**Background**

A supplier of automation parts sells motion components under its own label to people who build small machines: label feeders, dosing pumps, camera slides and desktop printers. It has these parts made under contract. It needs a NEMA 17 stepper motor that positions a load without feedback and plugs into a ready-made harness.

**Goals**

- 200 full steps a turn.
- 0.59 N m holding torque with 2 A in both phases.
- Up to 1,000 rpm from a 24 V supply; torque may fall with speed.
- The shaft bears 27 N sideways at its end, or 27 N along its axis in either direction.
- The motor may hold its position for hours with 2 A in both phases, bolted to the customer's bracket.
- At most 430 g with its lead, since it often rides on a moving carriage.

**Constraints**

- 50,000 motors a year.
- NEMA 17 face: at most 42.3 mm square, apart from the lead exit. Pilot 22 mm (+0/-0.05) and 2 mm high. Four M3 threads on a 31 mm square, with at least 4.5 mm of free thread.
- Body 48 mm long behind the mounting face, with nothing standing out at the rear.
- Round shaft, 5 mm (+0/-0.012), ending 24 mm in front of the mounting face, to suit existing pulleys and couplings.
- Driven by a two-phase chopping driver that stands elsewhere in the machine.
- At least 300 mm of lead, leaving at the side. It ends in a plug for a latching header of two rows of two at 3.0 mm pitch, with pins 1 to 4 as A+, A-, B+ and B-.
- The lead withstands a pull of 30 N.
- Indoor use, IP40. Winding insulation to class B.

**Design reasoning**

**Fifty teeth in a 42 mm square**

The torque and the step count settle the type of motor. A can-type motor with a ring magnet would need 100 poles round the rotor for 200 steps. On a 25.88 mm rotor that is π × 25.88 / 100 = 0.81 mm a pole, too fine to magnetise strongly. A coarser motor with a gearbox brings backlash, and there is no feedback to correct it. I choose a hybrid: an axial magnet between two toothed steel cores, half a tooth pitch apart. Two phases give four steps a tooth, so the rotor has 50 teeth.

The stator has eight poles. Their 45° spacing is 6.25 rotor pitches, so each pole stands a quarter pitch on from the last. Each pole carries six teeth, 6.9° apart against the rotor's 7.2°. From the pole's middle they are 0.15°, 0.45° and 0.75° out of step. Over a 1.8° step that is 30°, 90° and 150° of phase, and the cosines of these add up to zero. The main cogging at each step therefore cancels, for about a tenth of the pull.

Of the 48 mm body, the caps take 8 and 9 mm and the stack 31 mm. One magnet with two long cores would be simplest, but its flux has to cross many coated sheets, and I estimate only 0.41 to 0.47 N m. So the rotor has two pairs: four cores of 6 mm, two neodymium magnets of 1 mm and a 1.5 mm aluminium separator, 27.5 mm in all. The separator keeps the south core of one pair from shorting to the north core of the next. My estimate is 0.595 to 0.63 N m. The low end barely clears the target, so the first samples must be measured.

**Copper and heat**

Each pole has 30 turns of 0.4 mm class B wire. Four coils in series make a phase of 4 × 0.35 = 1.4 ohm. Holding at 2 A costs 2 × 2² × 1.4 = 11.2 W with cold copper. Near 105 °C its resistance is a third higher, which makes about 15 W. This heat leaves through the stack and the front cap into the bracket.

One phase alone gives about 0.59 / √2 = 0.42 N m at 2 A, or 0.21 V s/rad. At 1,000 rpm (105 rad/s) the winding generates 22 V, close to the 24 V supply. More turns would hold harder for the same current, but would lose the top speed.

**Keeping a 0.06 mm gap**

The rotor runs 0.06 mm from the stator on each side, and the whole structure serves that gap. Locating the caps by screws or outer edges would be too coarse. Instead, each cap has a hub that enters the honed 26 mm bore, with a register turned to 25.99 mm. The bearing pocket is turned in the same chucking. At their limits register and pocket take 0.03 mm, run-out and shaft bending 0.015 mm, and 0.015 mm remains.

That rules out plain bushes, whose running clearance and wear would use up the rest. I take two shielded 625 ball bearings, with centres 39 mm apart. A 27 N load at the shaft's end acts 28 mm ahead of the front one, which carries 27 × 67 / 39 = 46 N, against a static rating of about 380 N. The shaft sees 27 × 28 = 756 N mm, or 62 MPa at 5 mm diameter. It is stainless steel 303, because a magnetic shaft would lead flux from core to core past the magnets.

A wave washer in the rear pocket presses both bearings forward against the front pocket's floor. Compressed from 1.5 to 1 mm at 65 N/mm, it gives 32 N, or 16 to 49 N over the tolerance of its gap. A pull on the shaft goes straight into the floor. An inward push of 27 N can beat the weakest preload and move the rotor back by (27 - 16) / 65 = 0.17 mm. It touches nothing, as the rotor stands 0.45 mm from the hub. A stiffer washer would load the bearings all the time, so the buyer must say if the shift is allowed.

**Eight screws in four holes**

The standard puts the mounting threads where the tie screws want to be, so they share them. M3 x 40 screws enter from the rear, with their heads seated 3 mm deep. Their tips stop 5 mm short of the mounting face, which leaves that length, less a 0.3 mm countersink, to the customer. The tie screws engage only 3 mm, less the chamfers, and a mounting screw that is too long will meet one. The data sheet must therefore state the free depth. Separate holes would take more steel from the stator's corners.

**Making 50,000 a year**

The caps are die-cast in aluminium A380 with drafted walls and painted; the fits and seating faces are turned. Zinc would cast as well, but the caps weigh about 50 g in aluminium and some 120 g in zinc, which would put the motor near 460 g.

Stator and rotor sheets are stamped from the same 0.5 mm M400-50A strip in one progressive die, the rotor sheet from the stator sheet's centre. Half-sheared pegs lock each sheet into the next, and a pierced end sheet leaves each stack flat. Because both stacks come from one strip, most of its thickness error cancels in the washer's gap, and no shim is needed. The bore is honed in the stack and the rotor's rim ground on its shaft.

The slot insulators are moulded in PA6-GF30, one at each end, with legs that line the slots. Paper liners would need separate end formers to hold the coils. Plastic bushes space the bearings from the cores.

**From winding to plug**

Splicing four leads to four winding ends by hand means 200,000 sleeved joints a year, loose beside the coils. A small curved board on the rear insulator's posts takes both instead. The four 20 AWG cores go through plated holes, and the winding ends swing into open notches and are soldered in view. A film ring on the cap's floor lies above them.

The joints must not feel the cable. The four cores are potted in a grommet at the side of the rear cap. The resin grips 4 × π × 1.45 × 2.3 = 42 mm² of insulation, so 30 N is 0.7 MPa. The grommet's ears pass the pull to the cap. Jacketed cable, heat-shrink sleeves, plug housing and crimp contacts are bought.

**Building it**

The stack is honed, fitted with its insulators and wound. The pigtail comes complete with board and potted grommet, and the board is staked on. The cores are pressed on the shaft's knurl in a jig whose pins set the half-pitch offset. The rim is ground, then bushes and bearings go on. The stator sits on the front cap in a square nest, the rotor is guided in on a centre, and the rear cap follows with washer and film. The magnets go in unmagnetised, and one pulse charges both through the closed motor. In service the motor is unplugged and replaced whole.

**Check against the brief**

- 200 steps: met, 50 teeth × 4.
- 0.59 N m: to be tested; the estimate has little margin.
- 1,000 rpm on 24 V: to be tested; the generated voltage leaves little torque.
- 27 N sideways: met for strength: 2 × 62 = 124 MPa with the bearing's notch, against a fatigue limit near 240 MPa. That the rotor stays clear of the bore under it is to be tested.
- 27 N along the shaft: met outward, at 27 + 49 = 76 N with preload against a quarter of the bearing's static rating, 95 N. Inward it is carried, but with up to 0.17 mm of shift. If the buyer refuses that, the washer must give 27 N at its widest gap.
- Hours of holding at 2 A: missed as asked, since the customer's bracket may be plastic. The PVC lead is rated for 105 °C, so I expect this to need a metal bracket or a driver that lowers the current at rest. On a plastic bracket I would not promise it. Before release, a heat run at the full 2 A must show what metal bracket keeps the lead below 105 °C and whether the case needs a guard against touch, and the buyer must agree to sell the motor on that condition. The model has no such guard.
- 430 g: met, 386 g.
- Frame: 42 mm across the caps and 42.08 mm over the label as drawn. That leaves 0.22 mm for the casting's tolerance and its paint, and whether they keep within it is to be tested. Caps of 42.2 mm would have walls 0.1 mm thicker, but would leave only 0.02 mm.
- Pilot, shaft and 48 mm body: met as drawn, at 21.98 mm, 4.994 mm and 8 + 31 + 9 = 48 mm, with the 2.4 mm screw heads sunk 3 mm.
- Free thread: 4.7 mm as drawn, which is 5 mm less the countersink. That leaves 0.2 mm for tolerances, so it is to be tested. Over 62 sheets that is 0.003 mm each; if the strip varies more, the screw heads must sit less deep.
- Lead and plug: met, with just over 300 mm of jacket plus the sleeved ends, and a latching 2 × 2 plug at 3.0 mm pitch.
- 30 N pull: to be tested; if 0.7 MPa breaks the resin's bond to PVC, the well must be deeper.
- IP40: to be tested. The bearing shields leave 0.1 mm and the grommet 0.2 mm.
- Class B winding: met by the wire, rated for 130 °C. The heat run must also show the coils below that. For the slot insulators I specify a grade of PA6-GF30 rated for 130 °C. That it lasts in walls of 0.95 mm is to be tested.
- 50,000 a year: not shown yet. Casting, stamping and moulding suit it, but the cycle times of honing, winding and soldering must be worked out.

design.py (build123d, millimetres) builds the pieces and their assembly, and ends with product, the parts list, where each made piece names the folder of its shop programs. Its other words: bodies: what moves as one, the first standing still; joins: how the copies of a body hold; joints: a tree, each at 0 in the pose drawn; flexible: thin and springy; cables: drawn only; order: each copy with the way it comes from, and how far; show: about six seconds of the product at work; stands: false if it is held, hung or bolted down; mounted: what a wall, door or bench holds; set: formed after fitting; in_place: wound, tied or threaded where it sits; carries: the load of its use; yearly: how many are made in a year; spec: the ratings, loads, sizes and flows of such a product; drives: what moves each axis; tools: tool points with their payload. Part 1 of 2:

FILE: design.py
"""Two-phase hybrid stepper motor, NEMA 17, 48 mm long: 200 steps a turn, 2 A, 0.59 N m, with pigtail and plug.

Inside the motor, z runs along the shaft from the mounting face to the rear, and the leads leave along +x.
"""
import functools
import math

from build123d import *


# Frame
FRONT_H = 8
STACK_L = 31
REAR_H = 9
STACK_END = FRONT_H + STACK_L
BODY_L = STACK_END + REAR_H
CAP_W = 42  # at the rim; NEMA 17 allows 42.3, which leaves 0.22 over the label for casting and paint
CAP_CORNER_D = 54
CAP_EDGE = 0.3
OUTER_DRAFT = 1
INNER_DRAFT = 2
HOLE_PITCH = 31  # NEMA 17: four M3 on a 31 square
THREAD_D = 3
THREAD_PITCH = 0.5
THREAD_SINK_D = 3.6
THREAD_LEAD_D = 3.4  # where the tie screws enter
PILOT_D = 21.98  # NEMA 17 pilot, 22 +0/-0.05
PILOT_H = 2
PILOT_OPENING_D = 9.5
LEAD_IN = 0.3

# Inside of the caps
FRONT_FLOOR = 2.2
REAR_FLOOR = 2
ROOM_AF = 39  # octagonal room for the coil heads, across flats
ROOM_R = 1.5
CAST_R = 0.8
HUB_D = 26.6  # as cast, at its top
HUB_PROUD = 1.3  # the turned register enters the stator bore so far, and bears on two sheets
REGISTER_PLAY = 0.01  # 26 h7 in the honed bore, 26 H6
REGISTER_RELIEF = 0.2
FRONT_SEAT = 1.5  # floor of the bearing pocket, from the outer face
REAR_SEAT = 1.5
SEAT_RELIEF_D = 13.6  # the floor touches the outer ring only
SEAT_RELIEF = 0.5
REAR_OPENING_D = 8
CLEAR_D = 3.4
COUNTERBORE_D = 6
COUNTERBORE_DEPTH = 3
BOSS_D = 8.2
BOSS_H = 4.4

# Stator sheets
SHEET_T = 0.5
STATOR_SHEETS = round(STACK_L / SHEET_T)
STACK_W = 42
STACK_CORNER_D = 50
STACK_BLEND_R = 5
# Poles and teeth
BORE_D = 26
POLES = 8
POLE_TEETH = 6
STATOR_PITCH = 6.9  # degrees from tooth to tooth
TOOTH_W = 0.68
GROOVE_DEPTH = 0.6
GROOVE_FLOOR_W = 0.55
NECK_W = 3.8
SHOE_X = 14.6  # where the neck meets the shoe
SHOE_TIP_R = 14.2
YOKE_X = 19
SLOT_R = 0.25
POLE_ANGLE = 360 / POLES
SHOE_ANGLE = (POLE_TEETH - 1) * STATOR_PITCH / 2 + math.degrees(TOOTH_W / BORE_D)
# Half-sheared pegs lock each sheet into the next; the last sheet is pierced instead
PEG_D = 1.5
PEG_H = 0.25
PEG_GRIP = 0.02
STATOR_PEG = (18.6, 11.6)

# Rotor: two pairs of cores, each with its magnet, and a non-magnetic separator between the pairs
AIR_GAP = 0.06  # at their limits register and pocket take 0.03 of it, run-out and shaft bending 0.015
ROTOR_D = BORE_D - 2 * AIR_GAP
ROTOR_TEETH = 50
CORE_OFFSET = 180 / ROTOR_TEETH  # half a pitch between the north and the south cores
CORE_SHEETS = 12
CORE_L = CORE_SHEETS * SHEET_T
CORE_BORE_D = 5.03  # as punched; the shaft's knurl cuts into it
ROTOR_PEGS = 5
ROTOR_PEG_R = 9
INDEX_D = 2  # two holes that take the pins of the pressing jig
INDEX_R = 7
INDEX_ANGLE = 90 + CORE_OFFSET / 2  # a quarter pitch off a groove: with one core turned over, holes in line set the teeth half a pitch apart
MAGNET_D = 24
MAGNET_BORE_D = 5.5
MAGNET_T = 1
PAIR_L = 2 * CORE_L + MAGNET_T
SEPARATOR_D = 20
SEPARATOR_BORE_D = 5.3
SEPARATOR_T = 1.5
ROTOR_L = 2 * PAIR_L + SEPARATOR_T
ROTOR_Z = FRONT_H + (STACK_L - ROTOR_L) / 2
MAGNET_PLACES = (ROTOR_Z + CORE_L, ROTOR_Z + ROTOR_L - CORE_L - MAGNET_T)

# Shaft
SHAFT_D = 5
OUTPUT_D = SHAFT_D - 0.006  # NEMA 17 shaft, 5 +0/-0.012
JOURNAL_D = SHAFT_D + 0.001  # 5 js5, a light fit that leaves the small bearings their clearance
SHAFT_OUT = 24
SHAFT_L = 70
JOURNAL_Z = SHAFT_OUT + FRONT_SEAT  # from the output end
SHAFT_CHAMFER = 0.3
CORE_SEAT_D = 5.1  # straight-knurled under the cores
CORE_SEAT_LEAD = 0.5  # taper at each end of the knurl
CENTRE_D = 1.25  # centre hole DIN 332 A 1.25 x 2.65
CENTRE_CONE_D = 2.65
CENTRE_DEPTH = 2.8

# Bearings 625-ZZ and their preload
BEARING_D = 16
BEARING_W = 5
BEARING_EDGE = 0.3
INNER_RING_D = 8.5
SHIELD_D = 13.8
SHIELD_GAP = 0.1
SHIELD_SINK = 0.3
BALLS = 7
BALL_D = 2.8
BALL_CIRCLE_D = 10.5
RACE_PLAY = 0.01
POCKET_D = 16.008  # 16 H7
BUSH_D = 8
BUSH_BORE_D = 5.15
BUSH_L = ROTOR_Z - FRONT_SEAT - BEARING_W
REAR_BEARING_Z = ROTOR_Z + ROTOR_L + BUSH_L
WASHER_CLING = 0.04  # the open ring springs out against the pocket's wall, and so stays in the cap
WASHER_D = POCKET_D + WASHER_CLING
WASHER_W = 2
WASHER_T = 0.25
WASHER_WAVES = 3
WASHER_OPENING = 1
WASHER_GAP = BODY_L - REAR_SEAT - REAR_BEARING_Z - BEARING_W  # within 0.25, as stator and rotor come from one strip
WASHER_FREE_H = 1.5  # 65 N a mm: it presses with 32 N, and with 16 to 49 N at the limits of its gap

# Tie screws M3 x 40 with a pan head as ISO 7045; they leave 5 of each thread for the mounting screws, where NEMA 17 motors have 4.5 at least
SCREW_L = 40  # +0/-0.3
SCREW_HEAD_D = 5.6
SCREW_HEAD_H = 2.4

# Slot insulators and coils
LINER_T = 0.95
LINER_L = 15.3
LINER_PLAY = 0.05  # at the root of the tapered legs
PLASTIC_DRAFT = 0.55
LINER_TAPER = LINER_L * math.tan(math.radians(PLASTIC_DRAFT))
LINER_ROOT = LINER_PLAY + LINER_T + 2 * LINER_TAPER  # from the steel to the winding
NEEDLE_GAP = 2
FLANGE_T = 0.9
FLANGE_BORE_D = 27.6
RIM_AF = 38
RIM_T = 1
RIM_H = 3.8
GUARD_T = 1.1
GUARD_SHOULDER = 1.2
POST_R = 18.9
POST_BOSS_W = 1.8
POST_D = 1.2
POST_H = 1.55
STAKE_D = 1.9
STAKE_H = 0.3
CLEAT_W = 1.2  # vees in the rim, where the winder wedges the start and the finish of each phase
CLEAT_FLOOR_W = 0.3
CLEAT_DEPTH = 1
WIRE_D = 0.4
PHASE_OHMS = 1.4  # four coils in series: 10.4 m of wire
PHASE_AMPS = 2
HOLDING_TORQUE = 0.59  # N m, both phases on
COIL_BUILD = 2.7  # six layers of five turns
COIL_TURN_W = 0.44
COIL_TURNS_WIDE = 5
COIL_X = 15.5

# Joint board and the film over it
BOARD_T = 0.8
BOARD_AF = 37.8
BOARD_BORE_D = 28
BOARD_RELIEF_D = 9.2  # round the rear cap's screw bosses
BOARD_ANGLE = 122  # to each side of the lead exit
BOARD_R = 0.8
BOARD_HOLE_D = 1.3
BOARD_Z = STACK_END + RIM_H
LEAD_ORDER = (1.5, 0.5, -1.5, -0.5)  # places in the row of pins 1 to 4: A+, A-, B+, B-
LEAD_HOLE_D = 1.1
WIRE_NOTCH = (17.7, 5.3)  # open to the board's edge, over each vee: out along a pole, and aside
WIRE_NOTCH_W = 1
COIL_PAD = (16.7, 3.3)  # likewise
COIL_ENDS = ((45, -1), (90, 1), (-45, 1), (-90, -1))  # pole and side of the notch and pad of A+, A-, B+, B-
PHASES = ((0, 270, 180, 90), (315, 45, 135, 225))  # poles in the order of winding, in alternating senses
CROSSOVER_PITCH = 0.45  # the second phase lies on the first, behind the front insulator's posts
FILM_D = 35
FILM_BORE_D = 28.8
FILM_T = 0.25

# Grommet
GROMMET_W = 8.2
GROMMET_H = 7
GROMMET_PLAY = 0.2  # in the notch, so that it can't hold the cap off the stack
NOTCH_W = GROMMET_W + 2 * GROMMET_PLAY
NOTCH_FLOOR = REAR_H - GROMMET_H - GROMMET_PLAY
NOTCH_FLARE = 0.6  # the notch widens inward, so that a pull can't draw the grommet out
GROMMET_X = 19.2
GROMMET_L = 3.5
GROMMET_EAR_L = 1
GROMMET_R = 0.5
GROMMET_WALL = 0.6
GROMMET_SLIT = 0.6
SOCKET_W = 6.5
SOCKET_R = 0.8
SOCKET_H = GROMMET_H - 2 * GROMMET_WALL
# Strain relief: the cores are potted in a well behind the throat. The resin bonds to 42 mm2 of insulation, which bears 80 N,
# and a pull wedges it against the web
WELL_DEPTH = 1.5
WELL_MOUTH_W = 7.4
WELL_FLOOR_W = 6.4
GROMMET_WEB = 0.8
THROAT_PLAY = 0.15  # round the row of cores, which it doesn't pinch
BOND_LINE = 0.02
LEAD_PULL = 30  # N, rated
SOCKET_X = GROMMET_X + WELL_DEPTH + GROMMET_WEB

# Label
LABEL_L = 31
LABEL_W = 6.5
LABEL_R = 1.2
LABEL_T = 0.1

# Pigtail, in the product's frame
AXIS_H = 21.1  # the lead's path below is laid out from this height
CORE_D = 1.45  # semi-rigid PVC, 0.25 thick
CONDUCTOR_D = 0.95  # 20 AWG, stranded
CORE_PITCH = 1.5
CORE_GATHER = ((1.3, 15), (-0.15, 60))  # the outer cores roll onto the inner ones: offset and angle
CORE_FAN = 0.8  # share of the plug's pitch where the cores enter it
# Inside the motor the cores curve aside in pairs, which gives them slack, and their bared ends go through the board
LEAD_BEND_R = 4.4  # of the outer cores
LEAD_BEND_ANGLE = 62
LEAD_STAGGER = 1.5  # the inner cores run on so far
LEAD_BARE = 1.1  # from the insulation to the hole
LEAD_ELBOW_R = 0.6
LEAD_TAIL = 0.4
SOLDER_D = 1.5
SOLDER_H = 0.3
LEAD_Z = BOARD_Z + BOARD_T + CORE_D / 2 + 0.02
JACKET_D = 5.1
JACKET_BORE_D = 3.7
SLEEVE_T = 0.25
SLEEVE_NECK_D = 4.5  # where it steps down from the jacket
SLEEVE_LIP = (0.35, 1.5)  # the motor sleeve's mouth stands off the jacket: how far, and over what length
SLEEVE_END = (SOCKET_W - 0.05, SOCKET_H - 0.05)  # lies in the grommet's socket
JACKET_PATH = [
    (38, 43, 25.5), (46, 47.5, 31), (52, 51.5, 32), (59, 56, 30.5), (69, 60, 26), (81, 61, 21), (93.5, 58.5, 15),
    (104, 49, 9), (109, 35, 5), (107, 21.5, 5), (99.5, 11, 6.5), (86.5, 4, 8.5), (73, 5, 12.5), (62, 13.5, 18),
    (56.5, 25.5, 24.5), (58, 39, 29), (62.5, 50.5, 32.5), (69.5, 61, 33.5), (78.5, 68.5, 30.5), (88, 71, 23), (96, 66, 13),
    (99.5, 55.5, 5.5), (100, 43.5, 2.8), (98, 33, 4.5), (94.5, 25, 9),
]
# Sections of the shrunk sleeves over the bare cores: centre, width, height, fullness (2 is an ellipse; rear and front if they differ)
MOTOR_NECK = [
    ((21.7, 42.5, AXIS_H), *SLEEVE_END, 7, 3), ((23.5, 42.5, AXIS_H), 6.2, 5.6, 7, 2), ((26.5, 42.5, 21.6), 5.1, 4.8, 5, 2),
    ((30, 42.5, 22.7), 3.8, 3.8, 3.5), ((34, 42.3, 23.7), 3.9, 4, 3),
]
PLUG_NECK = [((89.5, 15, 13.7), 5.5, 5.3, 2.5), ((92, 18.7, 12.7), 4.2, 4.2, 2), ((93.5, 22, 10.8), 4.6, 4.6, 2)]
PLUG_MOUTH = 5.3

# Plug: Micro-Fit 3.0, two rows of two, with socket contacts
PLUG_AT = (85.5, 11.7, 14.8)
PLUG_TURN = (58, -49, -151)
PLUG_PITCH = 3
PLUG_L = 14
PLUG_W = 6.8
PLUG_H = 7.2
PLUG_BODY_L = 7.3
PLUG_EAR_W = 9
PLUG_EAR_T = 0.9
SILO_W = 2.5
SILO_KEY = 0.6
LATCH_W = 4
LATCH_HEEL_R = 0.9
LATCH_PROFILE = [
    (3.6, 5.8), (4.9, 5.8), (4.9, 1.2), (6.6, 1.2), (6.6, 2.8), (5.8, 3.6), (5.8, 12.7), (5.2, 12.7), (3.9, 11.4), (3.9, 10.6),
    (4.9, 10.6), (4.9, 7), (3.6, 7),
]
# Contacts and their cavities
CONTACT_W = 1.4
CONTACT_START = 2
CONTACT_END = 13.3
CONTACT_BORE_D = 0.8
CRIMP_D = 1.8
CRIMP_GRIP = 0.02
CRIMP_L = 2.4
CRIMP_DEPTH = 2
LANCE_Z = 5.4
LANCE_L = 1.6
LANCE_H = 0.4
CAVITY_W = 2.2
CAVITY_PLAY = 0.05

ON_FLOOR = (Align.CENTER, Align.CENTER, Align.MIN)
UNDER = (Align.CENTER, Align.CENTER, Align.MAX)
SCREW_PLACES = [(x * HOLE_PITCH / 2, y * HOLE_PITCH / 2) for x in (1, -1) for y in (1, -1)]
STATOR_PEG_PLACES = [(i * x, j * y) for x, y in (STATOR_PEG, STATOR_PEG[::-1]) for i in (1, -1) for j in (1, -1)]
SLOT_ANGLES = [POLE_ANGLE * (k + 0.5) for k in range(POLES)]
PIN_PLACES = [(x * PLUG_PITCH / 2, y * PLUG_PITCH / 2) for y in (-1, 1) for x in (1, -1)]


def polar(r, angle):
    return r * math.cos(math.radians(angle)), r * math.sin(math.radians(angle))


ROTOR_PEG_PLACES = [polar(ROTOR_PEG_R, k * 360 / ROTOR_PEGS) for k in range(ROTOR_PEGS)]
INDEX_PLACES = [polar(INDEX_R, INDEX_ANGLE + turn) for turn in (0, 180)]
BOARD_POSTS = [polar(POST_R, a) for a in SLOT_ANGLES if min(a, 360 - a) < BOARD_ANGLE]


def slope(angle):
    return math.tan(math.radians(angle))


def beside_pole(pole, side, out, aside):
    """A point that lies so far out along a pole, and so far to one side of it."""
    (x, y), (dx, dy) = polar(out, pole), polar(aside, pole + 90 * side)
    return x + dx, y + dy


def lead_point(pin, angle=LEAD_BEND_ANGLE, beyond=0):
    """A point on a core's bend inside the motor, or beyond it along its tangent."""
    place = LEAD_ORDER[pin]
    centre = max(LEAD_ORDER) * CORE_PITCH + LEAD_BEND_R
    (across, back), (on_across, on_back) = polar(centre - abs(place) * CORE_PITCH, angle), polar(beyond, 90 - angle)
    return GROMMET_X + WELL_DEPTH - back - on_back, math.copysign(centre - across + on_across, place)


LEAD_RUNS = [LEAD_STAGGER * (abs(place) < 1) for place in LEAD_ORDER]
LEAD_HOLES = [lead_point(pin, beyond=run + LEAD_BARE) for pin, run in enumerate(LEAD_RUNS)]


def octagon(across_flats, r=0):
    with BuildSketch() as sketch:
        RegularPolygon(across_flats / 2, POLES, major_radius=False, rotation=POLE_ANGLE / 2)
        if r:
            fillet(sketch.vertices(), r)
    return sketch.sketch


def turned(profile):
    """The solid that an outline of (radius, z) gives about the z axis."""
    with BuildPart() as body:
        with BuildSketch(Plane.XZ):
            Polygon(*profile, align=None)
        revolve(axis=Axis.Z)
    return body.part


def cap_shell(floor, height, face=0, edge=CAP_EDGE, stock=0):
    """Die-cast cup with its bearing hub, from the outer face up to the rim; stock raises rim and hub."""
    rim = height + stock
    with BuildPart() as shell:
        with BuildSketch(Plane.XY.offset(rim)):
            Rectangle(CAP_W, CAP_W)
            Circle(CAP_CORNER_D / 2, mode=Mode.INTERSECT)
        extrude(amount=face - rim, taper=OUTER_DRAFT)
        chamfer(shell.edges().group_by(Axis.Z)[0], edge)
        with BuildSketch(Plane.XY.offset(rim)):
            add(octagon(ROOM_AF, ROOM_R))
        extrude(amount=floor - rim, taper=INNER_DRAFT, mode=Mode.SUBTRACT)
        hub_h = rim + HUB_PROUD - floor
        with Locations((0, 0, floor)):
            Cone(HUB_D / 2 + hub_h * slope(INNER_DRAFT), HUB_D / 2, hub_h, align=ON_FLOOR)
        fillet([e for e in shell.edges() if abs(e.center().Z - floor) < 1e-4], CAST_R)
    return shell.part


def bearing_cuts(height, seat):
    """What is turned off the hub in one chucking: the register for the stator bore, and the bearing pocket."""
    top, ledge = height + HUB_PROUD, height - REGISTER_RELIEF
    register, pocket, outside = (BORE_D - REGISTER_PLAY) / 2, POCKET_D / 2, HUB_D / 2 + 1
    return [
        turned([(register, ledge), (outside, ledge), (outside, top), (register - LEAD_IN, top), (register, top - LEAD_IN)]),
        turned([(0, seat), (pocket, seat), (pocket, top - LEAD_IN), (pocket + LEAD_IN, top), (0, top)]),
    ]


def cored_hole(d, start, end, draft=INNER_DRAFT):
    """A hole along z that is d wide at start and narrows toward end."""
    return turned([(0, start), (d / 2, start), (d / 2 - abs(end - start) * slope(draft), end), (0, end)])


def make_front_cap():
    with BuildPart() as cap:
        add(cap_shell(FRONT_FLOOR, FRONT_H))
        Cylinder(PILOT_D / 2, PILOT_H, align=UNDER)
        chamfer(cap.edges().group_by(Axis.Z)[0], LEAD_IN)
        add(bearing_cuts(FRONT_H, FRONT_SEAT), mode=Mode.SUBTRACT)
        with Locations((0, 0, FRONT_SEAT)):
            Cylinder(SEAT_RELIEF_D / 2, SEAT_RELIEF, align=UNDER, mode=Mode.SUBTRACT)
        add(cored_hole(PILOT_OPENING_D, -PILOT_H, FRONT_SEAT), mode=Mode.SUBTRACT)
        with Locations(Rot(180, 0, 0)), Locations(*SCREW_PLACES):
            CounterSinkHole(THREAD_D / 2, THREAD_SINK_D / 2, FRONT_H, counter_sink_angle=90)
        with Locations(*[(x, y, FRONT_H) for x, y in SCREW_PLACES]):
            CounterSinkHole(THREAD_D / 2, THREAD_LEAD_D / 2, FRONT_H / 2, counter_sink_angle=90)
    return cap.part


def notch_section(plane, width, start, end, r=0):
    """The lead notch seen along the leads: width wide at start, and drafted toward end."""
    narrow = width - 2 * abs(end - start) * slope(INNER_DRAFT)
    with BuildSketch(plane) as section:
        Polygon((-width / 2, start), (width / 2, start), (narrow / 2, end), (-narrow / 2, end), align=None)
        if r:
            fillet(section.vertices(), r)
    return section.sketch


def lead_notch(stock):
    mouth = NOTCH_W + 2 * stock * slope(INNER_DRAFT)
    stations = [(GROMMET_X - GROMMET_EAR_L, 4 * NOTCH_FLARE), (GROMMET_X + GROMMET_EAR_L, 0), (CAP_W, 0)]
    with BuildPart() as notch:
        loft([notch_section(Plane.YZ.offset(x), mouth + flare, REAR_H + stock, NOTCH_FLOOR) for x, flare in stations], ruled=True)
    return notch.part


def rear_casting(stock=0):
    """The rear cap with all that the die forms: screw bosses, counterbores, lead notch and centre hole."""
    rim = REAR_H + stock
    with BuildPart() as cap:
        add(cap_shell(REAR_FLOOR, REAR_H, stock=stock))
        with Locations(*[(x, y, REAR_FLOOR / 2) for x, y in SCREW_PLACES]):
            boss_h = BOSS_H - REAR_FLOOR / 2
            Cone(BOSS_D / 2 + boss_h * slope(INNER_DRAFT), BOSS_D / 2, boss_h, align=ON_FLOOR)
        with Locations(*SCREW_PLACES):
            add(cored_hole(COUNTERBORE_D + 2 * COUNTERBORE_DEPTH * slope(INNER_DRAFT), 0, COUNTERBORE_DEPTH), mode=Mode.SUBTRACT)
            add(cored_hole(CLEAR_D + 2 * (rim - COUNTERBORE_DEPTH) * slope(OUTER_DRAFT), rim, COUNTERBORE_DEPTH, OUTER_DRAFT), mode=Mode.SUBTRACT)
        add(cored_hole(REAR_OPENING_D, 0, REAR_FLOOR + stock), mode=Mode.SUBTRACT)
        add(lead_notch(stock), mode=Mode.SUBTRACT)
    return cap.part


def make_rear_cap():
    with BuildPart() as cap:
        add(rear_casting())
        add(bearing_cuts(REAR_H, REAR_SEAT), mode=Mode.SUBTRACT)
    return cap.part


def stator_outline():
    with BuildSketch() as outline:
        Rectangle(STACK_W, STACK_W)
        Circle(STACK_CORNER_D / 2, mode=Mode.INTERSECT)
        fillet(outline.vertices(), STACK_BLEND_R)
    return outline.sketch


def across_slot(points):
    """Points beside the first pole, mirrored to the next pole and in reverse order."""
    return [polar(math.hypot(x, y), POLE_ANGLE - math.degrees(math.atan2(y, x))) for x, y in reversed(points)]


def slot_side(inset, gap):
    """One side of a winding slot, inset from the steel: shoe (from gap beside the slot's middle), neck and yoke."""
    neck, tip = Vector(SHOE_X, NECK_W / 2), Vector(*polar(SHOE_TIP_R, SHOE_ANGLE))
    along = (tip - neck).normalized()
    start = neck + Vector(along.Y, -along.X) * inset
    corner = start + along * ((NECK_W / 2 + inset - start.Y) / along.Y)
    aside = Vector(*polar(1, POLE_ANGLE / 2 - 90))
    lip = start + along * ((gap - start.dot(aside)) / along.dot(aside))
    yoke = YOKE_X - inset
    return [(lip.X, lip.Y), (corner.X, corner.Y), (yoke, corner.Y), (yoke, yoke * slope(POLE_ANGLE / 2))]


def stator_slot():
    side = [polar(BORE_D / 2 - 1, SHOE_ANGLE), polar(SHOE_TIP_R, SHOE_ANGLE), *slot_side(0, 0)[1:]]
    with BuildSketch() as slot:
        Polygon(*side, *across_slot(side[:-1]), align=None)
        fillet([v for v in slot.vertices() if math.hypot(v.X, v.Y) > SHOE_X], SLOT_R)
    return slot.sketch


def tooth_groove(r, pitch, way):
    """The gap between two teeth at radius r, cut outward (way 1) or inward (way -1)."""
    mouth = (math.radians(pitch) * r - TOOTH_W) / 2
    spread = mouth + (mouth - GROOVE_FLOOR_W / 2) / 2
    floor, clear = r + way * GROOVE_DEPTH, r - way * GROOVE_DEPTH / 2
    with BuildSketch() as groove:
        Polygon(*[(clear, -spread), (floor, -GROOVE_FLOOR_W / 2), (floor, GROOVE_FLOOR_W / 2), (clear, spread)][::way], align=None)
    return groove.sketch


def stator_bore(d=BORE_D):
    groove = tooth_groove(BORE_D / 2, STATOR_PITCH, 1)
    with BuildSketch() as bore:
        Circle(d / 2)
        with Locations(*[Rot(0, 0, pole * POLE_ANGLE + (k + 1 - POLE_TEETH / 2) * STATOR_PITCH) for pole in range(POLES) for k in range(POLE_TEETH - 1)]):
            add(groove)
    return bore.sketch


def stator_face():
    with BuildSketch() as face:
        add(stator_outline())
        add(stator_bore(), mode=Mode.SUBTRACT)
        with PolarLocations(0, POLES):
            add(stator_slot(), mode=Mode.SUBTRACT)
        with Locations(*SCREW_PLACES):
            Circle(CLEAR_D / 2, mode=Mode.SUBTRACT)
    return face.sketch


def rotor_outline(d=ROTOR_D):
    groove = tooth_groove(ROTOR_D / 2, 360 / ROTOR_TEETH, -1)
    with BuildSketch() as outline:
        Circle(d / 2)
        with PolarLocations(0, ROTOR_TEETH):
            add(groove, mode=Mode.SUBTRACT)
    return outline.sketch


def rotor_face():
    with BuildSketch() as face:
        add(rotor_outline())
        Circle(CORE_BORE_D / 2, mode=Mode.SUBTRACT)
        with Locations(*INDEX_PLACES):
            Circle(INDEX_D / 2, mode=Mode.SUBTRACT)
    return face.sketch


def lamination(face, pegs, pierced):
    with BuildPart() as sheet:
        extrude(face, amount=SHEET_T, dir=(0, 0, 1))
        with Locations(*pegs):
            Cylinder((PEG_D - PEG_GRIP) / 2, SHEET_T if pierced else PEG_H, align=ON_FLOOR, mode=Mode.SUBTRACT)
        if not pierced:
            with Locations(*[(x, y, SHEET_T) for x, y in pegs]):
                Cylinder(PEG_D / 2, PEG_H, align=ON_FLOOR)
    return sheet.part


def make_stator_sheet():
    return lamination(stator_face(), STATOR_PEG_PLACES, pierced=False)


def make_stator_end_sheet():
    return lamination(stator_face(), STATOR_PEG_PLACES, pierced=True)


def make_rotor_sheet():
    return lamination(rotor_face(), ROTOR_PEG_PLACES, pierced=False)


def make_rotor_end_sheet():
    """The outermost sheet of a core. Its chamfer leads the rotor into the stator's bore."""
    r = ROTOR_D / 2
    with BuildPart() as sheet:
        add(lamination(rotor_face(), ROTOR_PEG_PLACES, pierced=True))
        add(turned([(r - 2 * LEAD_IN, SHEET_T + LEAD_IN), (r + LEAD_IN, SHEET_T - 2 * LEAD_IN), (r + LEAD_IN, SHEET_T + LEAD_IN)]), mode=Mode.SUBTRACT)
    return sheet.part


def ring(outside, bore, height):
    with BuildPart() as body:
        with BuildSketch():
            Circle(outside / 2)
            Circle(bore / 2, mode=Mode.SUBTRACT)
        extrude(amount=height)
    return body.part


def make_magnet():
    return ring(MAGNET_D, MAGNET_BORE_D, MAGNET_T)


def make_separator():
    return ring(SEPARATOR_D, SEPARATOR_BORE_D, SEPARATOR_T)


def make_shaft():
    cone_depth = (CENTRE_CONE_D - CENTRE_D) / 2 / slope(30)
    centre_hole = turned([(0, 0), (CENTRE_CONE_D / 2, 0), (CENTRE_D / 2, cone_depth), (CENTRE_D / 2, CENTRE_DEPTH), (0, CENTRE_DEPTH + CENTRE_D / 2 / slope(59))])
    with BuildPart() as shaft:
        Cylinder(OUTPUT_D / 2, JOURNAL_Z, align=ON_FLOOR)
        with Locations((0, 0, JOURNAL_Z)):
            Cylinder(JOURNAL_D / 2, SHAFT_L - JOURNAL_Z, align=ON_FLOOR)
        ends = shaft.edges().filter_by(GeomType.CIRCLE).sort_by(Axis.Z)
        chamfer([ends[0], ends[-1]], SHAFT_CHAMFER)
        with Locations((0, 0, SHAFT_OUT + ROTOR_Z)):
            Cylinder(CORE_SEAT_D / 2, ROTOR_L, align=ON_FLOOR)
            Cone(JOURNAL_D / 2, CORE_SEAT_D / 2, CORE_SEAT_LEAD, align=UNDER)
            with Locations((0, 0, ROTOR_L)):
                Cone(CORE_SEAT_D / 2, JOURNAL_D / 2, CORE_SEAT_LEAD, align=ON_FLOOR)
        with Locations(Pos(0, 0, 0), Pos(0, 0, SHAFT_L) * Rot(180, 0, 0)):
            add(centre_hole, mode=Mode.SUBTRACT)
    return shaft.part


def make_spacer_bush():
    taper = BUSH_L * slope(PLASTIC_DRAFT)
    with BuildPart() as bush:
        Cone(BUSH_D / 2, BUSH_D / 2 - taper, BUSH_L, align=ON_FLOOR)
        add(cored_hole(BUSH_BORE_D + 2 * taper, 0, BUSH_L, PLASTIC_DRAFT), mode=Mode.SUBTRACT)
        chamfer(bush.faces().sort_by(Axis.Z)[0].inner_wires()[0].edges(), LEAD_IN)
    return bush.part


def make_bearing_inner_ring():
    with BuildPart() as inner:
        add(ring(INNER_RING_D, SHAFT_D, BEARING_W))
        chamfer(inner.edges().filter_by(GeomType.CIRCLE).group_by(SortBy.RADIUS)[0], BEARING_EDGE)
        with Locations((0, 0, BEARING_W / 2)):
            Torus(BALL_CIRCLE_D / 2, BALL_D / 2 + RACE_PLAY, mode=Mode.SUBTRACT)
    return inner.part


def make_bearing_outer_ring():
    """With its shields, cage and balls"""
    with BuildPart() as outer:
        add(ring(BEARING_D, INNER_RING_D + 2 * SHIELD_GAP, BEARING_W))
        chamfer(outer.edges().filter_by(GeomType.CIRCLE).group_by(SortBy.RADIUS)[-1], BEARING_EDGE)
        with Locations((0, 0, 0), (0, 0, BEARING_W - SHIELD_SINK)):
            Cylinder(SHIELD_D / 2, SHIELD_SINK, align=ON_FLOOR, mode=Mode.SUBTRACT)
        with Locations((0, 0, BEARING_W / 2)), PolarLocations(BALL_CIRCLE_D / 2, BALLS):
            Sphere(BALL_D / 2)
    return outer.part


def make_wave_washer():
    swing = (WASHER_FREE_H - WASHER_T) / 2
    steps, half_wave = 6, 180 / WASHER_WAVES
    sections = []
    for k in range(steps + 1):
        angle = k * half_wave / steps
        centre = (*polar((WASHER_D - WASHER_W) / 2, angle), swing * math.cos(math.radians(WASHER_WAVES * angle)))
        with BuildSketch(Plane(centre, x_dir=(*polar(1, angle), 0), z_dir=(*polar(1, angle - 90), 0))) as section:
            Rectangle(WASHER_W, WASHER_T)
        sections.append(section.sketch)
    with BuildPart() as flank:
        loft(sections)
    with BuildPart() as washer:
        with PolarLocations(0, WASHER_WAVES):
            add([flank.part, flank.part.mirror(Plane.XZ)])
        Box(WASHER_D, WASHER_OPENING, 2 * WASHER_FREE_H, align=(Align.MIN, Align.CENTER, Align.CENTER), mode=Mode.SUBTRACT)
    return washer.part


def make_tie_screw():
    recess_d, recess_w, recess_depth, skirt, tip = 3.2, 0.7, 1.7, 1, 0.35
    with BuildPart() as screw:
        Cylinder(THREAD_D / 2, SCREW_L, align=UNDER)
        chamfer(screw.edges().group_by(Axis.Z)[0], tip)
        Cylinder(SCREW_HEAD_D / 2, SCREW_HEAD_H, align=ON_FLOOR)
        fillet(screw.edges().group_by(Axis.Z)[-1], SCREW_HEAD_H - skirt - 0.2)
        for plane in (Plane.XZ, Plane.YZ):
            with BuildSketch(plane):
                floor = SCREW_HEAD_H - recess_depth
                Polygon((-recess_w / 2, floor), (recess_w / 2, floor), (recess_d / 2 - 0.1, SCREW_HEAD_H), (0.1 - recess_d / 2, SCREW_HEAD_H), align=None)
            extrude(amount=recess_w / 2, both=True, mode=Mode.SUBTRACT)
    return screw.part


def flat_section(z, points):
    with BuildSketch(Plane.XY.offset(z)) as section:
        Polygon(*points, align=None)
    return section.sketch


def liner_section(z, outer, inner, gap):
    """The C-shaped lining of one slot, between two insets from the steel."""
    back, face = ([*side, *across_slot(side[:-1])] for side in (slot_side(outer, gap), slot_side(inner, gap)))
    return flat_section(z, [*back, *reversed(face)])


def guard_section(z, taper, gap):
    """The wall on a pole's shoe that keeps the coil out of the bore."""
    outer, inner = slot_side(LINER_ROOT - taper, gap)[:2], slot_side(LINER_ROOT - GUARD_T + taper, gap)[:2]
    half = [outer[1], outer[0], inner[0], (outer[1][0] - GUARD_T + 2 * taper, inner[1][1])]
    return flat_section(z, [*half, *[(x, -y) for x, y in reversed(half)]])


@functools.cache
def insulator_moulding():
    gap, wall_h = NEEDLE_GAP / 2, RIM_H - FLANGE_T
    taper = wall_h * slope(PLASTIC_DRAFT)
    side = slot_side(LINER_ROOT, gap)
    mouth = Vector(*side[0]) - Vector(*polar(2 * GUARD_T, POLE_ANGLE / 2))
    side = [(mouth.X, mouth.Y), *side]
    window = flat_section(0, [*side, *across_slot(side[:-1])])
    with BuildPart() as liner:
        loft([liner_section(0, LINER_PLAY, LINER_ROOT, gap), liner_section(-LINER_L, LINER_PLAY + LINER_TAPER, LINER_ROOT - LINER_TAPER, gap + LINER_TAPER)], ruled=True)
    with BuildPart() as guard:
        loft([guard_section(FLANGE_T, 0, gap), guard_section(RIM_H, taper, gap + GUARD_SHOULDER)], ruled=True)
    with BuildPart() as post:
        with BuildSketch():
            Circle(POST_BOSS_W / 2)
            Rectangle(RIM_T, POST_BOSS_W, align=(Align.MIN, Align.CENTER))
        extrude(amount=RIM_H, taper=PLASTIC_DRAFT)
        Cylinder(POST_D / 2, RIM_H + POST_H, align=ON_FLOOR)
        chamfer(post.edges().group_by(Axis.Z)[-1], LEAD_IN / 2)
    with BuildPart() as insulator:
        with BuildSketch():
            add(octagon(RIM_AF))
            Circle(FLANGE_BORE_D / 2, mode=Mode.SUBTRACT)
            with PolarLocations(0, POLES):
                add(window, mode=Mode.SUBTRACT)
        extrude(amount=FLANGE_T)
        with BuildSketch(Plane.XY.offset(FLANGE_T)):
            add(octagon(RIM_AF))
            add(octagon(RIM_AF - 2 * RIM_T), mode=Mode.SUBTRACT)
        extrude(amount=wall_h, taper=PLASTIC_DRAFT)
        with PolarLocations(0, POLES):
            add([liner.part, guard.part])
        with PolarLocations(POST_R, POLES, start_angle=POLE_ANGLE / 2):
            add(post.part)
        for pole, side in COIL_ENDS:
            with BuildSketch(Plane((*beside_pole(pole, side, *WIRE_NOTCH), RIM_H), x_dir=(*polar(1, pole + 90), 0), z_dir=(*polar(1, pole), 0))):
                Polygon((-CLEAT_FLOOR_W / 2, -CLEAT_DEPTH), (CLEAT_FLOOR_W / 2, -CLEAT_DEPTH), (CLEAT_W / 2, 0), (-CLEAT_W / 2, 0), align=None)
            extrude(amount=2 * RIM_T, mode=Mode.SUBTRACT)
    return insulator.part


def make_front_insulator():
    with BuildPart() as insulator:
        add(insulator_moulding())
    return insulator.part


def make_rear_insulator():
    """The same moulding, with the posts that carry the board staked over it."""
    with BuildPart() as insulator:
        add(insulator_moulding())
        with Locations(*[(x, y, RIM_H + BOARD_T) for x, y in BOARD_POSTS]):
            Cylinder(POST_D, POST_H, align=ON_FLOOR, mode=Mode.SUBTRACT)
            Cylinder(STAKE_D / 2, STAKE_H, align=ON_FLOOR)
    return insulator.part


def make_coil():
    """The winding of one pole, about z; its long sides lie along x."""
    length, width = STACK_L + 2 * FLANGE_T, NECK_W + 2 * LINER_ROOT
    with BuildPart() as turn:
        with BuildSketch():
            RectangleRounded(length + 2 * COIL_BUILD, width + 2 * COIL_BUILD, COIL_BUILD)
        extrude(amount=COIL_TURN_W)
        fillet(turn.edges().filter_by(Plane.XY), WIRE_D / 2)
    with BuildPart() as coil:
        with Locations(*[(0, 0, k * COIL_TURN_W) for k in range(COIL_TURNS_WIDE)]):
            add(turn.part)
        Box(length, width, COIL_TURNS_WIDE * COIL_TURN_W, align=ON_FLOOR, mode=Mode.SUBTRACT)
    return coil.part


def board_outline():
    with BuildSketch() as outline:
        add(octagon(BOARD_AF))
        Circle(BOARD_BORE_D / 2, mode=Mode.SUBTRACT)
        Polygon((0, 0), polar(BOARD_AF, BOARD_ANGLE), (-BOARD_AF, 0), polar(BOARD_AF, -BOARD_ANGLE), align=None, mode=Mode.SUBTRACT)
        with Locations(*SCREW_PLACES):
            Circle(BOARD_RELIEF_D / 2, mode=Mode.SUBTRACT)
        fillet(outline.vertices(), BOARD_R)
        for pole, side in COIL_ENDS:
            with Locations(beside_pole(pole, side, BOARD_AF / 2, WIRE_NOTCH[1])):
                SlotCenterToCenter(BOARD_AF - 2 * WIRE_NOTCH[0], WIRE_NOTCH_W, rotation=pole, mode=Mode.SUBTRACT)
    return outline.sketch


def make_joint_board():
    with BuildPart() as board:
        with BuildSketch():
            add(board_outline())
            with Locations(*BOARD_POSTS):
                Circle(BOARD_HOLE_D / 2, mode=Mode.SUBTRACT)
            with Locations(*LEAD_HOLES):
                Circle(LEAD_HOLE_D / 2, mode=Mode.SUBTRACT)
        extrude(amount=BOARD_T)
    return board.part


def make_insulating_ring():
    return ring(FILM_D, FILM_BORE_D, FILM_T)


def grommet_well():
    """The room for the resin: a well that narrows toward the web, and the throat through the web."""
    sections = []
    for z, width in ((0, WELL_MOUTH_W), (WELL_DEPTH, WELL_FLOOR_W)):
        with BuildSketch(Plane.XY.offset(z)) as section:
            with Locations((0, GROMMET_H / 2)):
                RectangleRounded(width, SOCKET_H - 2 * z * slope(PLASTIC_DRAFT), SOCKET_R)
        sections.append(section.sketch)
    with BuildPart() as well:
        loft(sections, ruled=True)
        with BuildSketch(Plane.XY.offset(WELL_DEPTH)):
            with Locations((0, LEAD_Z - STACK_END)):
                SlotCenterToCenter(2 * max(LEAD_ORDER) * CORE_PITCH, CORE_D + THROAT_PLAY)
        extrude(amount=GROMMET_WEB)
    return well.part


def make_grommet():
    """Along z as the leads run, with y from the stack toward the floor of the notch. Its ears seat in the notch's flare."""
    ear, taper = GROMMET_EAR_L * (1 + GROMMET_PLAY / NOTCH_FLARE), GROMMET_L * slope(PLASTIC_DRAFT)
    stations = [(0, NOTCH_W + 2 * NOTCH_FLARE, 0), (ear, GROMMET_W, taper * ear / GROMMET_L), (GROMMET_L, GROMMET_W - 2 * taper, taper)]
    with BuildPart() as grommet:
        loft([notch_section(Plane.XY.offset(z), w, inset, GROMMET_H - inset, GROMMET_R) for z, w, inset in stations], ruled=True)
        add(grommet_well(), mode=Mode.SUBTRACT)
        with BuildSketch(Plane.XY.offset(SOCKET_X - GROMMET_X)):
            with Locations((0, GROMMET_H / 2)):
                RectangleRounded(SOCKET_W, SOCKET_H, SOCKET_R)
            with Locations(((GROMMET_SLIT - SOCKET_W) / 2, 0)):
                Rectangle(GROMMET_SLIT, GROMMET_H)
        extrude(amount=GROMMET_L, mode=Mode.SUBTRACT)
    return grommet.part


def lead_edges(pin):
    """A core's way inside the motor: from the end of its insulation, round its bend and through the throat."""
    end, bend_end, middle, bend_start = [(*point, LEAD_Z) for point in (
        lead_point(pin, beyond=LEAD_RUNS[pin]), lead_point(pin), lead_point(pin, LEAD_BEND_ANGLE / 2), lead_point(pin, 0))]
    with BuildLine() as way:
        if LEAD_RUNS[pin]:
            Line(end, bend_end)
        ThreePointArc(bend_end, middle, bend_start)
        Line(bend_start, (SOCKET_X, *bend_start[1:]))
    return way.edges()


def make_potting():
    with BuildPart() as resin:
        add(GROMMET * grommet_well())
        for pin in range(len(LEAD_ORDER)):
            way = Wire(lead_edges(pin))
            with BuildSketch(Plane(way @ 0, z_dir=way % 0)):
                Circle(CORE_D / 2 + BOND_LINE)
            sweep(path=way, mode=Mode.SUBTRACT)
    return resin.part


def make_label():
    with BuildPart() as label:
        with BuildSketch():
            RectangleRounded(LABEL_L, LABEL_W, LABEL_R)
        extrude(amount=LABEL_T)
    return label.part


MOTOR = Pos(0, 0, AXIS_H) * Rot(-90, 0, 0)
GROMMET = Pos(0, 0, STACK_END) * Plane.YZ.offset(GROMMET_X).location  # in the motor
PLUG = Pos(*PLUG_AT) * Rot(*PLUG_TURN)


def jacket_line():
    points = [Vector(p) for p in JACKET_PATH]
    with BuildLine() as line:
        Line(points[0], points[1])
        Spline(*points[1:-1], tangents=[(points[1] - points[0]).normalized(), (points[-1] - points[-2]).normalized()], tangent_scalars=[1, 1])
        Line(points[-2], points[-1])
    return line.wire()


def make_cable_jacket():
    line = jacket_line()
    with BuildPart() as jacket:
        with BuildSketch(Plane(line @ 0, z_dir=line % 0)):
            Circle(JACKET_D / 2)
            Circle(JACKET_BORE_D / 2, mode=Mode.SUBTRACT)
        sweep(path=line)
    return jacket.part


def neck_planes(centres, first_way, last_way, across):
    """A plane square to the sleeve at each of its sections, with x as near to across as can be."""
    points = [Vector(c) for c in centres]
    ways = [first_way, *[(b - a).normalized() for a, b in zip(points, points[2:])], last_way]
    return [Plane(p, x_dir=across - way * across.dot(way), z_dir=way) for p, way in zip(points, ways)]


def sleeve(rows, planes, cuff_start, cuff_end):
    """Heat-shrink tube: a neck lofted over the bare cores, and a cuff on the jacket."""
    def neck(wall):
        sections = []
        for (_, width, height, *fullness), plane in zip(rows, planes):
            bulge = lambda v, s: math.copysign(abs(round(v, 9)) ** (2 / fullness[-1 if s > 0 else 0]), v)
            around = [polar(1, k * 22.5) for k in range(16)]
            points = [((width / 2 - wall) * bulge(c, s), (height / 2 - wall) * bulge(s, s)) for c, s in around]
            with BuildSketch(plane) as section:
                with BuildLine():
                    Spline(*points, periodic=True)
                make_face()
            sections.append(section.sketch)
        return sections

    way = cuff_end - cuff_start
    outside, inside = neck(0), neck(SLEEVE_T)
    with BuildPart(Plane(cuff_start - way.normalized() * 2 * SLEEVE_T, z_dir=way)) as cuff:
        Cylinder(JACKET_D / 2 + SLEEVE_T, way.length + 2 * SLEEVE_T, align=ON_FLOOR)
        fillet(cuff.edges().filter_by(GeomType.CIRCLE).sort_by_distance(cuff_start)[0], 2 * SLEEVE_T)
    with BuildPart() as tube:
        loft(outside)
        add(cuff.part)
        loft(inside, mode=Mode.SUBTRACT)
        with Locations(Plane(cuff_start, z_dir=way)):
            Cylinder(JACKET_D / 2, way.length + 1, align=ON_FLOOR, mode=Mode.SUBTRACT)
    return tube.part


def motor_neck():
    start, end = Vector(JACKET_PATH[0]), Vector(JACKET_PATH[1])
    way = (end - start).normalized()
    rows = [*MOTOR_NECK, (start + way * SLEEVE_T, SLEEVE_NECK_D, SLEEVE_NECK_D, 2)]
    planes = neck_planes([row[0] for row in rows], Vector(1, 0, 0), way, Vector(0, 0, 1))
    planes[1] = planes[0].offset(rows[1][0][0] - rows[0][0][0])
    return rows, planes, start, end


def plug_neck():
    start, end, mouth = Vector(JACKET_PATH[-1]), Vector(JACKET_PATH[-2]), Plane(PLUG)
    way = (end - start).normalized()
    rows = [(PLUG_AT, PLUG_MOUTH, PLUG_MOUTH, 2.3), *PLUG_NECK, (start + way * SLEEVE_T, SLEEVE_NECK_D, SLEEVE_NECK_D, 2)]
    return rows, neck_planes([row[0] for row in rows], -mouth.z_dir, way, mouth.x_dir), start, end


def make_motor_sleeve():
    rows, planes, start, end = motor_neck()
    (flare, length), r = SLEEVE_LIP, JACKET_D / 2
    with BuildPart() as tube:
        add(sleeve(rows, planes, start, end))
        with Locations(Plane(end, z_dir=end - start)):
            Cone(r + SLEEVE_T / 2, r + SLEEVE_T + flare, length, align=UNDER)
            Cone(r - SLEEVE_T / 2, r + flare, length, align=UNDER, mode=Mode.SUBTRACT)
            Cylinder(r, length, align=UNDER, mode=Mode.SUBTRACT)
    return tube.part


def make_plug_sleeve():
    return sleeve(*plug_neck())


def make_plug_housing():
    """Along z from the wire side to the mating face, with the latch toward +y."""
    throat = CONTACT_W + 2 * CAVITY_PLAY
    with BuildPart() as housing:
        Box(PLUG_W, PLUG_H, PLUG_BODY_L, align=ON_FLOOR)
        Box(PLUG_EAR_W, PLUG_H, PLUG_EAR_T, align=ON_FLOOR)
        with Locations((0, PLUG_H / 2, 0)):
            Box(LATCH_W, 2 * PLUG_EAR_T, PLUG_EAR_T, align=ON_FLOOR)
        with BuildSketch(Plane.XY.offset(PLUG_BODY_L)):
            for x, y in PIN_PLACES:
                with BuildSketch(mode=Mode.PRIVATE) as silo:
                    Rectangle(SILO_W, SILO_W)
                    if x != y:  # two silos are keyed, so that the plug fits one way only
                        chamfer(silo.vertices().group_by(Axis.Y)[0], SILO_KEY)
                with Locations((x, y)):
                    add(silo.sketch)
        extrude(amount=PLUG_L - PLUG_BODY_L)
        with BuildSketch(Plane.YZ) as latch:
            Polygon(*LATCH_PROFILE, align=None)
            fillet(latch.vertices().group_by(Axis.X)[-1], LATCH_HEEL_R)
        extrude(amount=LATCH_W / 2, both=True)
        with Locations(*PIN_PLACES):
            Box(CAVITY_W, CAVITY_W, CONTACT_START + CRIMP_L, align=ON_FLOOR, mode=Mode.SUBTRACT)
            Box(throat, throat, PLUG_L, align=ON_FLOOR, mode=Mode.SUBTRACT)
            with Locations((0, 0, LANCE_Z)):
                Box(CONTACT_W + 2 * (LANCE_H + CAVITY_PLAY), throat, LANCE_L + CAVITY_PLAY, align=ON_FLOOR, mode=Mode.SUBTRACT)
    return housing.part


def make_contact():
    with BuildPart() as contact:
        with Locations((0, 0, CONTACT_START)):
            Cylinder(CRIMP_D / 2, CRIMP_L, align=ON_FLOOR)
        with Locations((0, 0, CONTACT_START + CRIMP_L)):
            Box(CONTACT_W, CONTACT_W, CONTACT_END - CONTACT_START - CRIMP_L, align=ON_FLOOR)
        with BuildSketch(Plane.XZ):
            half, tip = CONTACT_W / 2, CONTACT_W / 2 + LANCE_H
            Polygon((-tip, LANCE_Z), (tip, LANCE_Z), (half, LANCE_Z + LANCE_L), (-half, LANCE_Z + LANCE_L), align=None)
        extrude(amount=CONTACT_BORE_D / 2, both=True)
        with Locations((0, 0, CONTACT_START)):
            Cylinder(CORE_D / 2 - CRIMP_GRIP, CRIMP_DEPTH, align=ON_FLOOR, mode=Mode.SUBTRACT)
        with Locations((0, 0, CONTACT_END)):
            Cylinder(CONTACT_BORE_D / 2, CONTACT_END - PLUG_BODY_L, align=UNDER, mode=Mode.SUBTRACT)
    return contact.part


def at(z, flipped=False, turn=0):
    """A place on the motor's axis."""
    return MOTOR * Pos(0, 0, z) * Rot(0, 0, turn) * Rot(180 * flipped, 0, 0)


def world(x, y, z):
    return (MOTOR * Pos(x, y, z)).position


@functools.cache
def bundle_planes():
    """Planes square to the bundle of cores, from the motor's sleeve to the plug's, that follow it without twisting."""
    line, steps = jacket_line(), 80
    stations = [(p.origin, p.z_dir) for p in motor_neck()[1][1:-1]]
    stations += [(line @ (k / steps), line % (k / steps)) for k in range(steps + 1)]
    stations += [(p.origin, -p.z_dir) for p in plug_neck()[1][-2:0:-1]]
    planes, across = [], Vector(0, 1, 0)
    for origin, way in stations:
        across = (across - way * across.dot(way)).normalized()
        planes.append(Plane(origin, x_dir=across, z_dir=way))
    return planes


@functools.cache
def core_line(pin):
    """One core's way outside the motor: from the flat row in the grommet's throat, in the bundle, to its contact."""
    planes, mouth, place, (x, y) = bundle_planes(), Plane(PLUG), LEAD_ORDER[pin], PIN_PLACES[pin]
    throat = world(SOCKET_X, place * CORE_PITCH, LEAD_Z)
    gather = []
    for plane, (rise, roll) in zip(planes, CORE_GATHER):
        aside, above = polar(CORE_PITCH * (abs(place) > 1), roll)
        gather.append(plane.from_local_coords((rise + above, math.copysign(CORE_PITCH / 2 + aside, y))))
    planes = planes[len(gather):]
    lay = math.degrees(math.atan2(mouth.x_dir.dot(planes[-1].y_dir), mouth.x_dir.dot(planes[-1].x_dir)))
    angles = [math.degrees(math.atan2(y, x)) + lay * k / (len(planes) - 1) for k in range(len(planes))]
    bundle = [plane.from_local_coords(polar(CORE_PITCH / math.sqrt(2), angle)) for plane, angle in zip(planes, angles)]
    fan = mouth.from_local_coords((x * CORE_FAN, y * CORE_FAN, 0))
    crimp = [mouth.from_local_coords((x, y, CONTACT_START + CRIMP_DEPTH * share)) for share in (0, 0.3, 1)]
    return Edge.make_spline([throat, *gather, *bundle, fan, *crimp], [Vector(1, 0, 0), mouth.z_dir], scale=False)


def bared_end(pin):
    """The tinned end of a core, hooked down through its hole in the board, and its solder."""
    end, hole = Vector(*lead_point(pin, beyond=LEAD_RUNS[pin]), LEAD_Z), Vector(*LEAD_HOLES[pin], LEAD_Z)
    with BuildLine() as hook:
        FilletPolyline(end, hole, (*LEAD_HOLES[pin], BOARD_Z - LEAD_TAIL), radius=LEAD_ELBOW_R)
    with BuildPart() as wire:
        with BuildSketch(Plane(end, z_dir=hole - end)):
            Circle(CONDUCTOR_D / 2)
        sweep(path=hook.wire())
        with Locations((*LEAD_HOLES[pin], BOARD_Z + BOARD_T)):
            Cone(SOLDER_D / 2, LEAD_HOLE_D / 2, SOLDER_H, align=ON_FLOOR)
    return wire.part


def cable_core(pin):
    """An insulated core, with its bared end soldered in the board."""
    line, breaks = core_line(pin), (0, 0.02, 0.05, 0.1, 0.3, 0.5, 0.7, 0.9, 0.95, 0.98, 1)
    inside, outside = MOTOR * Wire(lead_edges(pin)), Wire([line.trim(a, b) for a, b in zip(breaks, breaks[1:])])
    with BuildPart() as core:
        for way in (inside, outside):
            with BuildSketch(Plane(way @ 0, x_dir=(0, 1, 0), z_dir=way % 0)):
                Circle(CORE_D / 2)
            sweep(path=way)
        add(MOTOR * bared_end(pin))
    return core.part


def make_red_core():
    return cable_core(0)


def make_white_core():
    return cable_core(1)


def make_green_core():
    return cable_core(2)


def make_black_core():
    return cable_core(3)


def cable(d, finish, points):
    """A wire through points, each with the way it runs there."""
    ways = [points[1] - points[0], *[(b - p).normalized() + (p - a).normalized() for a, p, b in zip(points, points[1:], points[2:])], points[-1] - points[-2]]
    rounded = lambda v: [round(c, 3) for c in v]
    return {"d": d, "finish": finish, "through": [["stator", rounded(p), rounded(way.normalized())] for p, way in zip(points, ways)]}

def conductors():
    """The copper inside the four cores, from board to contact."""
    steps, wires = 120, []
    for pin, hole in enumerate(LEAD_HOLES):
        inside = [hole, *[lead_point(pin, LEAD_BEND_ANGLE * share) for share in (1, 0.75, 0.5, 0.25, 0)]]
        outside = [core_line(pin) @ (k / steps) for k in (0, 0.5, *range(1, steps + 1))]
        wires.append(cable(CONDUCTOR_D, "copper", [*[world(x, y, LEAD_Z) for x, y in inside], *outside]))
    return wires


def toward(start, end):
    """The side of the pole at start on which the angle end lies."""
    return math.copysign(1, math.sin(math.radians(end - start)))


def winding_ends():
    """The start and the finish of each phase: from the coil's side, up through a notch in the board's edge, onto a pad."""
    wires, on_board = [], BOARD_Z + BOARD_T + WIRE_D / 2
    coil_side, coil_middle = NECK_W / 2 + LINER_ROOT + COIL_BUILD, COIL_X + COIL_TURNS_WIDE * COIL_TURN_W / 2
    notch_floor = (WIRE_NOTCH[0] - (WIRE_NOTCH_W - WIRE_D) / 2, WIRE_NOTCH[1])
    for coil, (pole, side) in zip([poles[k] for poles in PHASES for k in (0, -1)], COIL_ENDS):
        wires.append(cable(WIRE_D, "copper", [
            world(*beside_pole(coil, toward(coil, pole + side), coil_middle, coil_side), STACK_END - COIL_BUILD),
            world(*beside_pole(pole, side, coil_middle, coil_side + WIRE_D), STACK_END + FLANGE_T),
            *[world(*beside_pole(pole, side, *notch_floor), z) for z in (BOARD_Z - WIRE_D, on_board)],
            world(*beside_pole(pole, side, *COIL_PAD), on_board),
        ]))
    return wires


def crossovers():
    """Each phase is one wire. From coil to coil it runs on the front insulator's rim, behind two posts that take its tension."""
    wires, behind = [], (POST_D + WIRE_D) / 2
    head = (COIL_X + (COIL_TURNS_WIDE - 0.5) * COIL_TURN_W, NECK_W / 2)
    for layer, poles in enumerate(PHASES):
        z = FRONT_H - RIM_H - WIRE_D / 2 - layer * CROSSOVER_PITCH
        for pole, following in zip(poles, poles[1:]):
            side = toward(pole, following)
            posts = [pole + side * POLE_ANGLE * k for k in (0.5, 1.5)]
            wraps = [world(*polar(POST_R, post), z) + world(*polar(behind, post + side * POLE_ANGLE * k), 0) - world(0, 0, 0)
                     for post in posts for k in (-0.5, 0, 0.5)]
            leave, arrive = [world(*beside_pole(p, s, *head), FRONT_H - RIM_H) for p, s in ((pole, side), (following, -side))]
            wires.append(cable(WIRE_D, "copper", [leave, *wraps, arrive]))
    return wires


if __name__ == "__main__":
    stator_sheet, rotor_sheet, rotor_end_sheet = make_stator_sheet(), make_rotor_sheet(), make_rotor_end_sheet()
    coil, bush, screw, contact = make_coil(), make_spacer_bush(), make_tie_screw(), make_contact()
    inner_ring, outer_ring, magnet = make_bearing_inner_ring(), make_bearing_outer_ring(), make_magnet()
    north = [[at(z - k * SHEET_T, flipped=True, turn=CORE_OFFSET) for k in range(CORE_SHEETS)] for z in MAGNET_PLACES]
    south = [[at(z + MAGNET_T + k * SHEET_T) for k in range(CORE_SHEETS)] for z in MAGNET_PLACES]
    label_place = Pos(0, STACK_END, AXIS_H + CAP_W / 2) * Rot(-OUTER_DRAFT, 0, 0) * Pos(0, (REAR_H - CAP_EDGE) / 2, 0)
    assembly = Compound(children=[
        at(0) * make_front_cap(),  # Front cap-1
        at(BODY_L, flipped=True) * make_rear_cap(),  # Rear cap-1
        *[at(FRONT_H + k * SHEET_T) * stator_sheet for k in range(STATOR_SHEETS - 1)],  # Stator sheet
        at(STACK_END - SHEET_T) * make_stator_end_sheet(),  # Stator end sheet-1
        at(FRONT_H, flipped=True) * make_front_insulator(),  # Front insulator-1
        at(STACK_END) * make_rear_insulator(),  # Rear insulator-1
        *[at(FRONT_H + STACK_L / 2, turn=k * POLE_ANGLE) * Pos(COIL_X, 0, 0) * Rot(0, 90, 0) * coil for k in range(POLES)],  # Coil
        at(BOARD_Z) * make_joint_board(),  # Joint board-1
        at(BODY_L - REAR_FLOOR, flipped=True) * make_insulating_ring(),  # Insulating ring-1
        at(-SHAFT_OUT) * make_shaft(),  # Shaft-1
        *[place * rotor_sheet for core in north + south for place in core[:-1]],  # Rotor sheet
        *[core[-1] * rotor_end_sheet for core in north + south],  # Rotor end sheet
        *[at(z) * magnet for z in MAGNET_PLACES],  # Magnet
        at(ROTOR_Z + PAIR_L) * make_separator(),  # Separator-1
        at(ROTOR_Z, flipped=True) * bush,  # Spacer bush-1
        at(ROTOR_Z + ROTOR_L) * bush,  # Spacer bush-2
        *[at(z) * inner_ring for z in (FRONT_SEAT, REAR_BEARING_Z)],  # Bearing inner ring
        *[at(z) * outer_ring for z in (FRONT_SEAT, REAR_BEARING_Z)],  # Bearing outer ring
        at(BODY_L - REAR_SEAT - WASHER_GAP / 2) * make_wave_washer(),  # Wave washer-1
        *[at(BODY_L - COUNTERBORE_DEPTH) * Pos(x, y, 0) * screw for x, y in SCREW_PLACES],  # Tie screw
        MOTOR * GROMMET * make_grommet(),  # Grommet-1
        at(0) * make_potting(),  # Potting-1
        label_place * make_label(),  # Label-1
        Pos(0, 0, 0) * make_cable_jacket(),  # Cable jacket-1
        Pos(0, 0, 0) * make_red_core(),  # Red core-1
        Pos(0, 0, 0) * make_white_core(),  # White core-1
        Pos(0, 0, 0) * make_green_core(),  # Green core-1
        Pos(0, 0, 0) * make_black_core(),  # Black core-1
        Pos(0, 0, 0) * make_motor_sleeve(),  # Motor sleeve-1
        Pos(0, 0, 0) * make_plug_sleeve(),  # Plug sleeve-1
        PLUG * make_plug_housing(),  # Plug housing-1
        *[PLUG * Pos(x, y, 0) * contact for x, y in PIN_PLACES],  # Contact
    ])


def copies(name, first, last):
    return [f"{name}-{k}" for k in range(first, last + 1)]


def stacked(sheets, way):
    return [{"put": sheets[:1]}, *[{"put": [sheet], "from": way, "travel": 2} for sheet in sheets[1:]]]


FRONT, REAR = [0, -1, 0], [0, 1, 0]
BEFORE_PLUG = list(Plane(PLUG).z_dir)
OFF_MOTOR_END, OFF_PLUG_END = (list((Vector(JACKET_PATH[end]) - Vector(JACKET_PATH[inner])).normalized()) for end, inner in ((0, 1), (-1, -2)))
STACK = [*copies("Stator sheet", 1, STATOR_SHEETS - 1), "Stator end sheet-1"]
MAGNETS = copies("Magnet", 1, len(MAGNET_PLACES))
ROTOR_CORES = [[*copies("Rotor sheet", k * (CORE_SHEETS - 1) + 1, (k + 1) * (CORE_SHEETS - 1)), f"Rotor end sheet-{k + 1}"] for k in range(2 * len(MAGNETS))]
FRONT_NORTH, REAR_NORTH, FRONT_SOUTH, REAR_SOUTH = ROTOR_CORES
ROTOR_SHEETS = [sheet for core in ROTOR_CORES for sheet in core]
CORE_COLOURS = ("Red", "White", "Green", "Black")
CORES = [f"{colour} core-1" for colour in CORE_COLOURS]
INSULATORS = ["Front insulator-1", "Rear insulator-1"]
COILS, CONTACTS = copies("Coil", 1, POLES), copies("Contact", 1, len(PIN_PLACES))

product = {
    "name": "NEMA 17 hybrid stepper motor, 48 mm, 2 A, 0.59 N m",
    "yearly": 50000,
    "pieces": {
        "Front cap": {"folder": "front_cap", "material": "aluminium A380", "finish": "aluminium", "inside": "black paint",
                      "threads": [{"male": False, "d": THREAD_D, "pitch": THREAD_PITCH, "from": [x, y, 0], "to": [x, y, FRONT_H]} for x, y in SCREW_PLACES]},
        "Rear cap": {"folder": "rear_cap", "material": "aluminium A380", "finish": "black paint"},
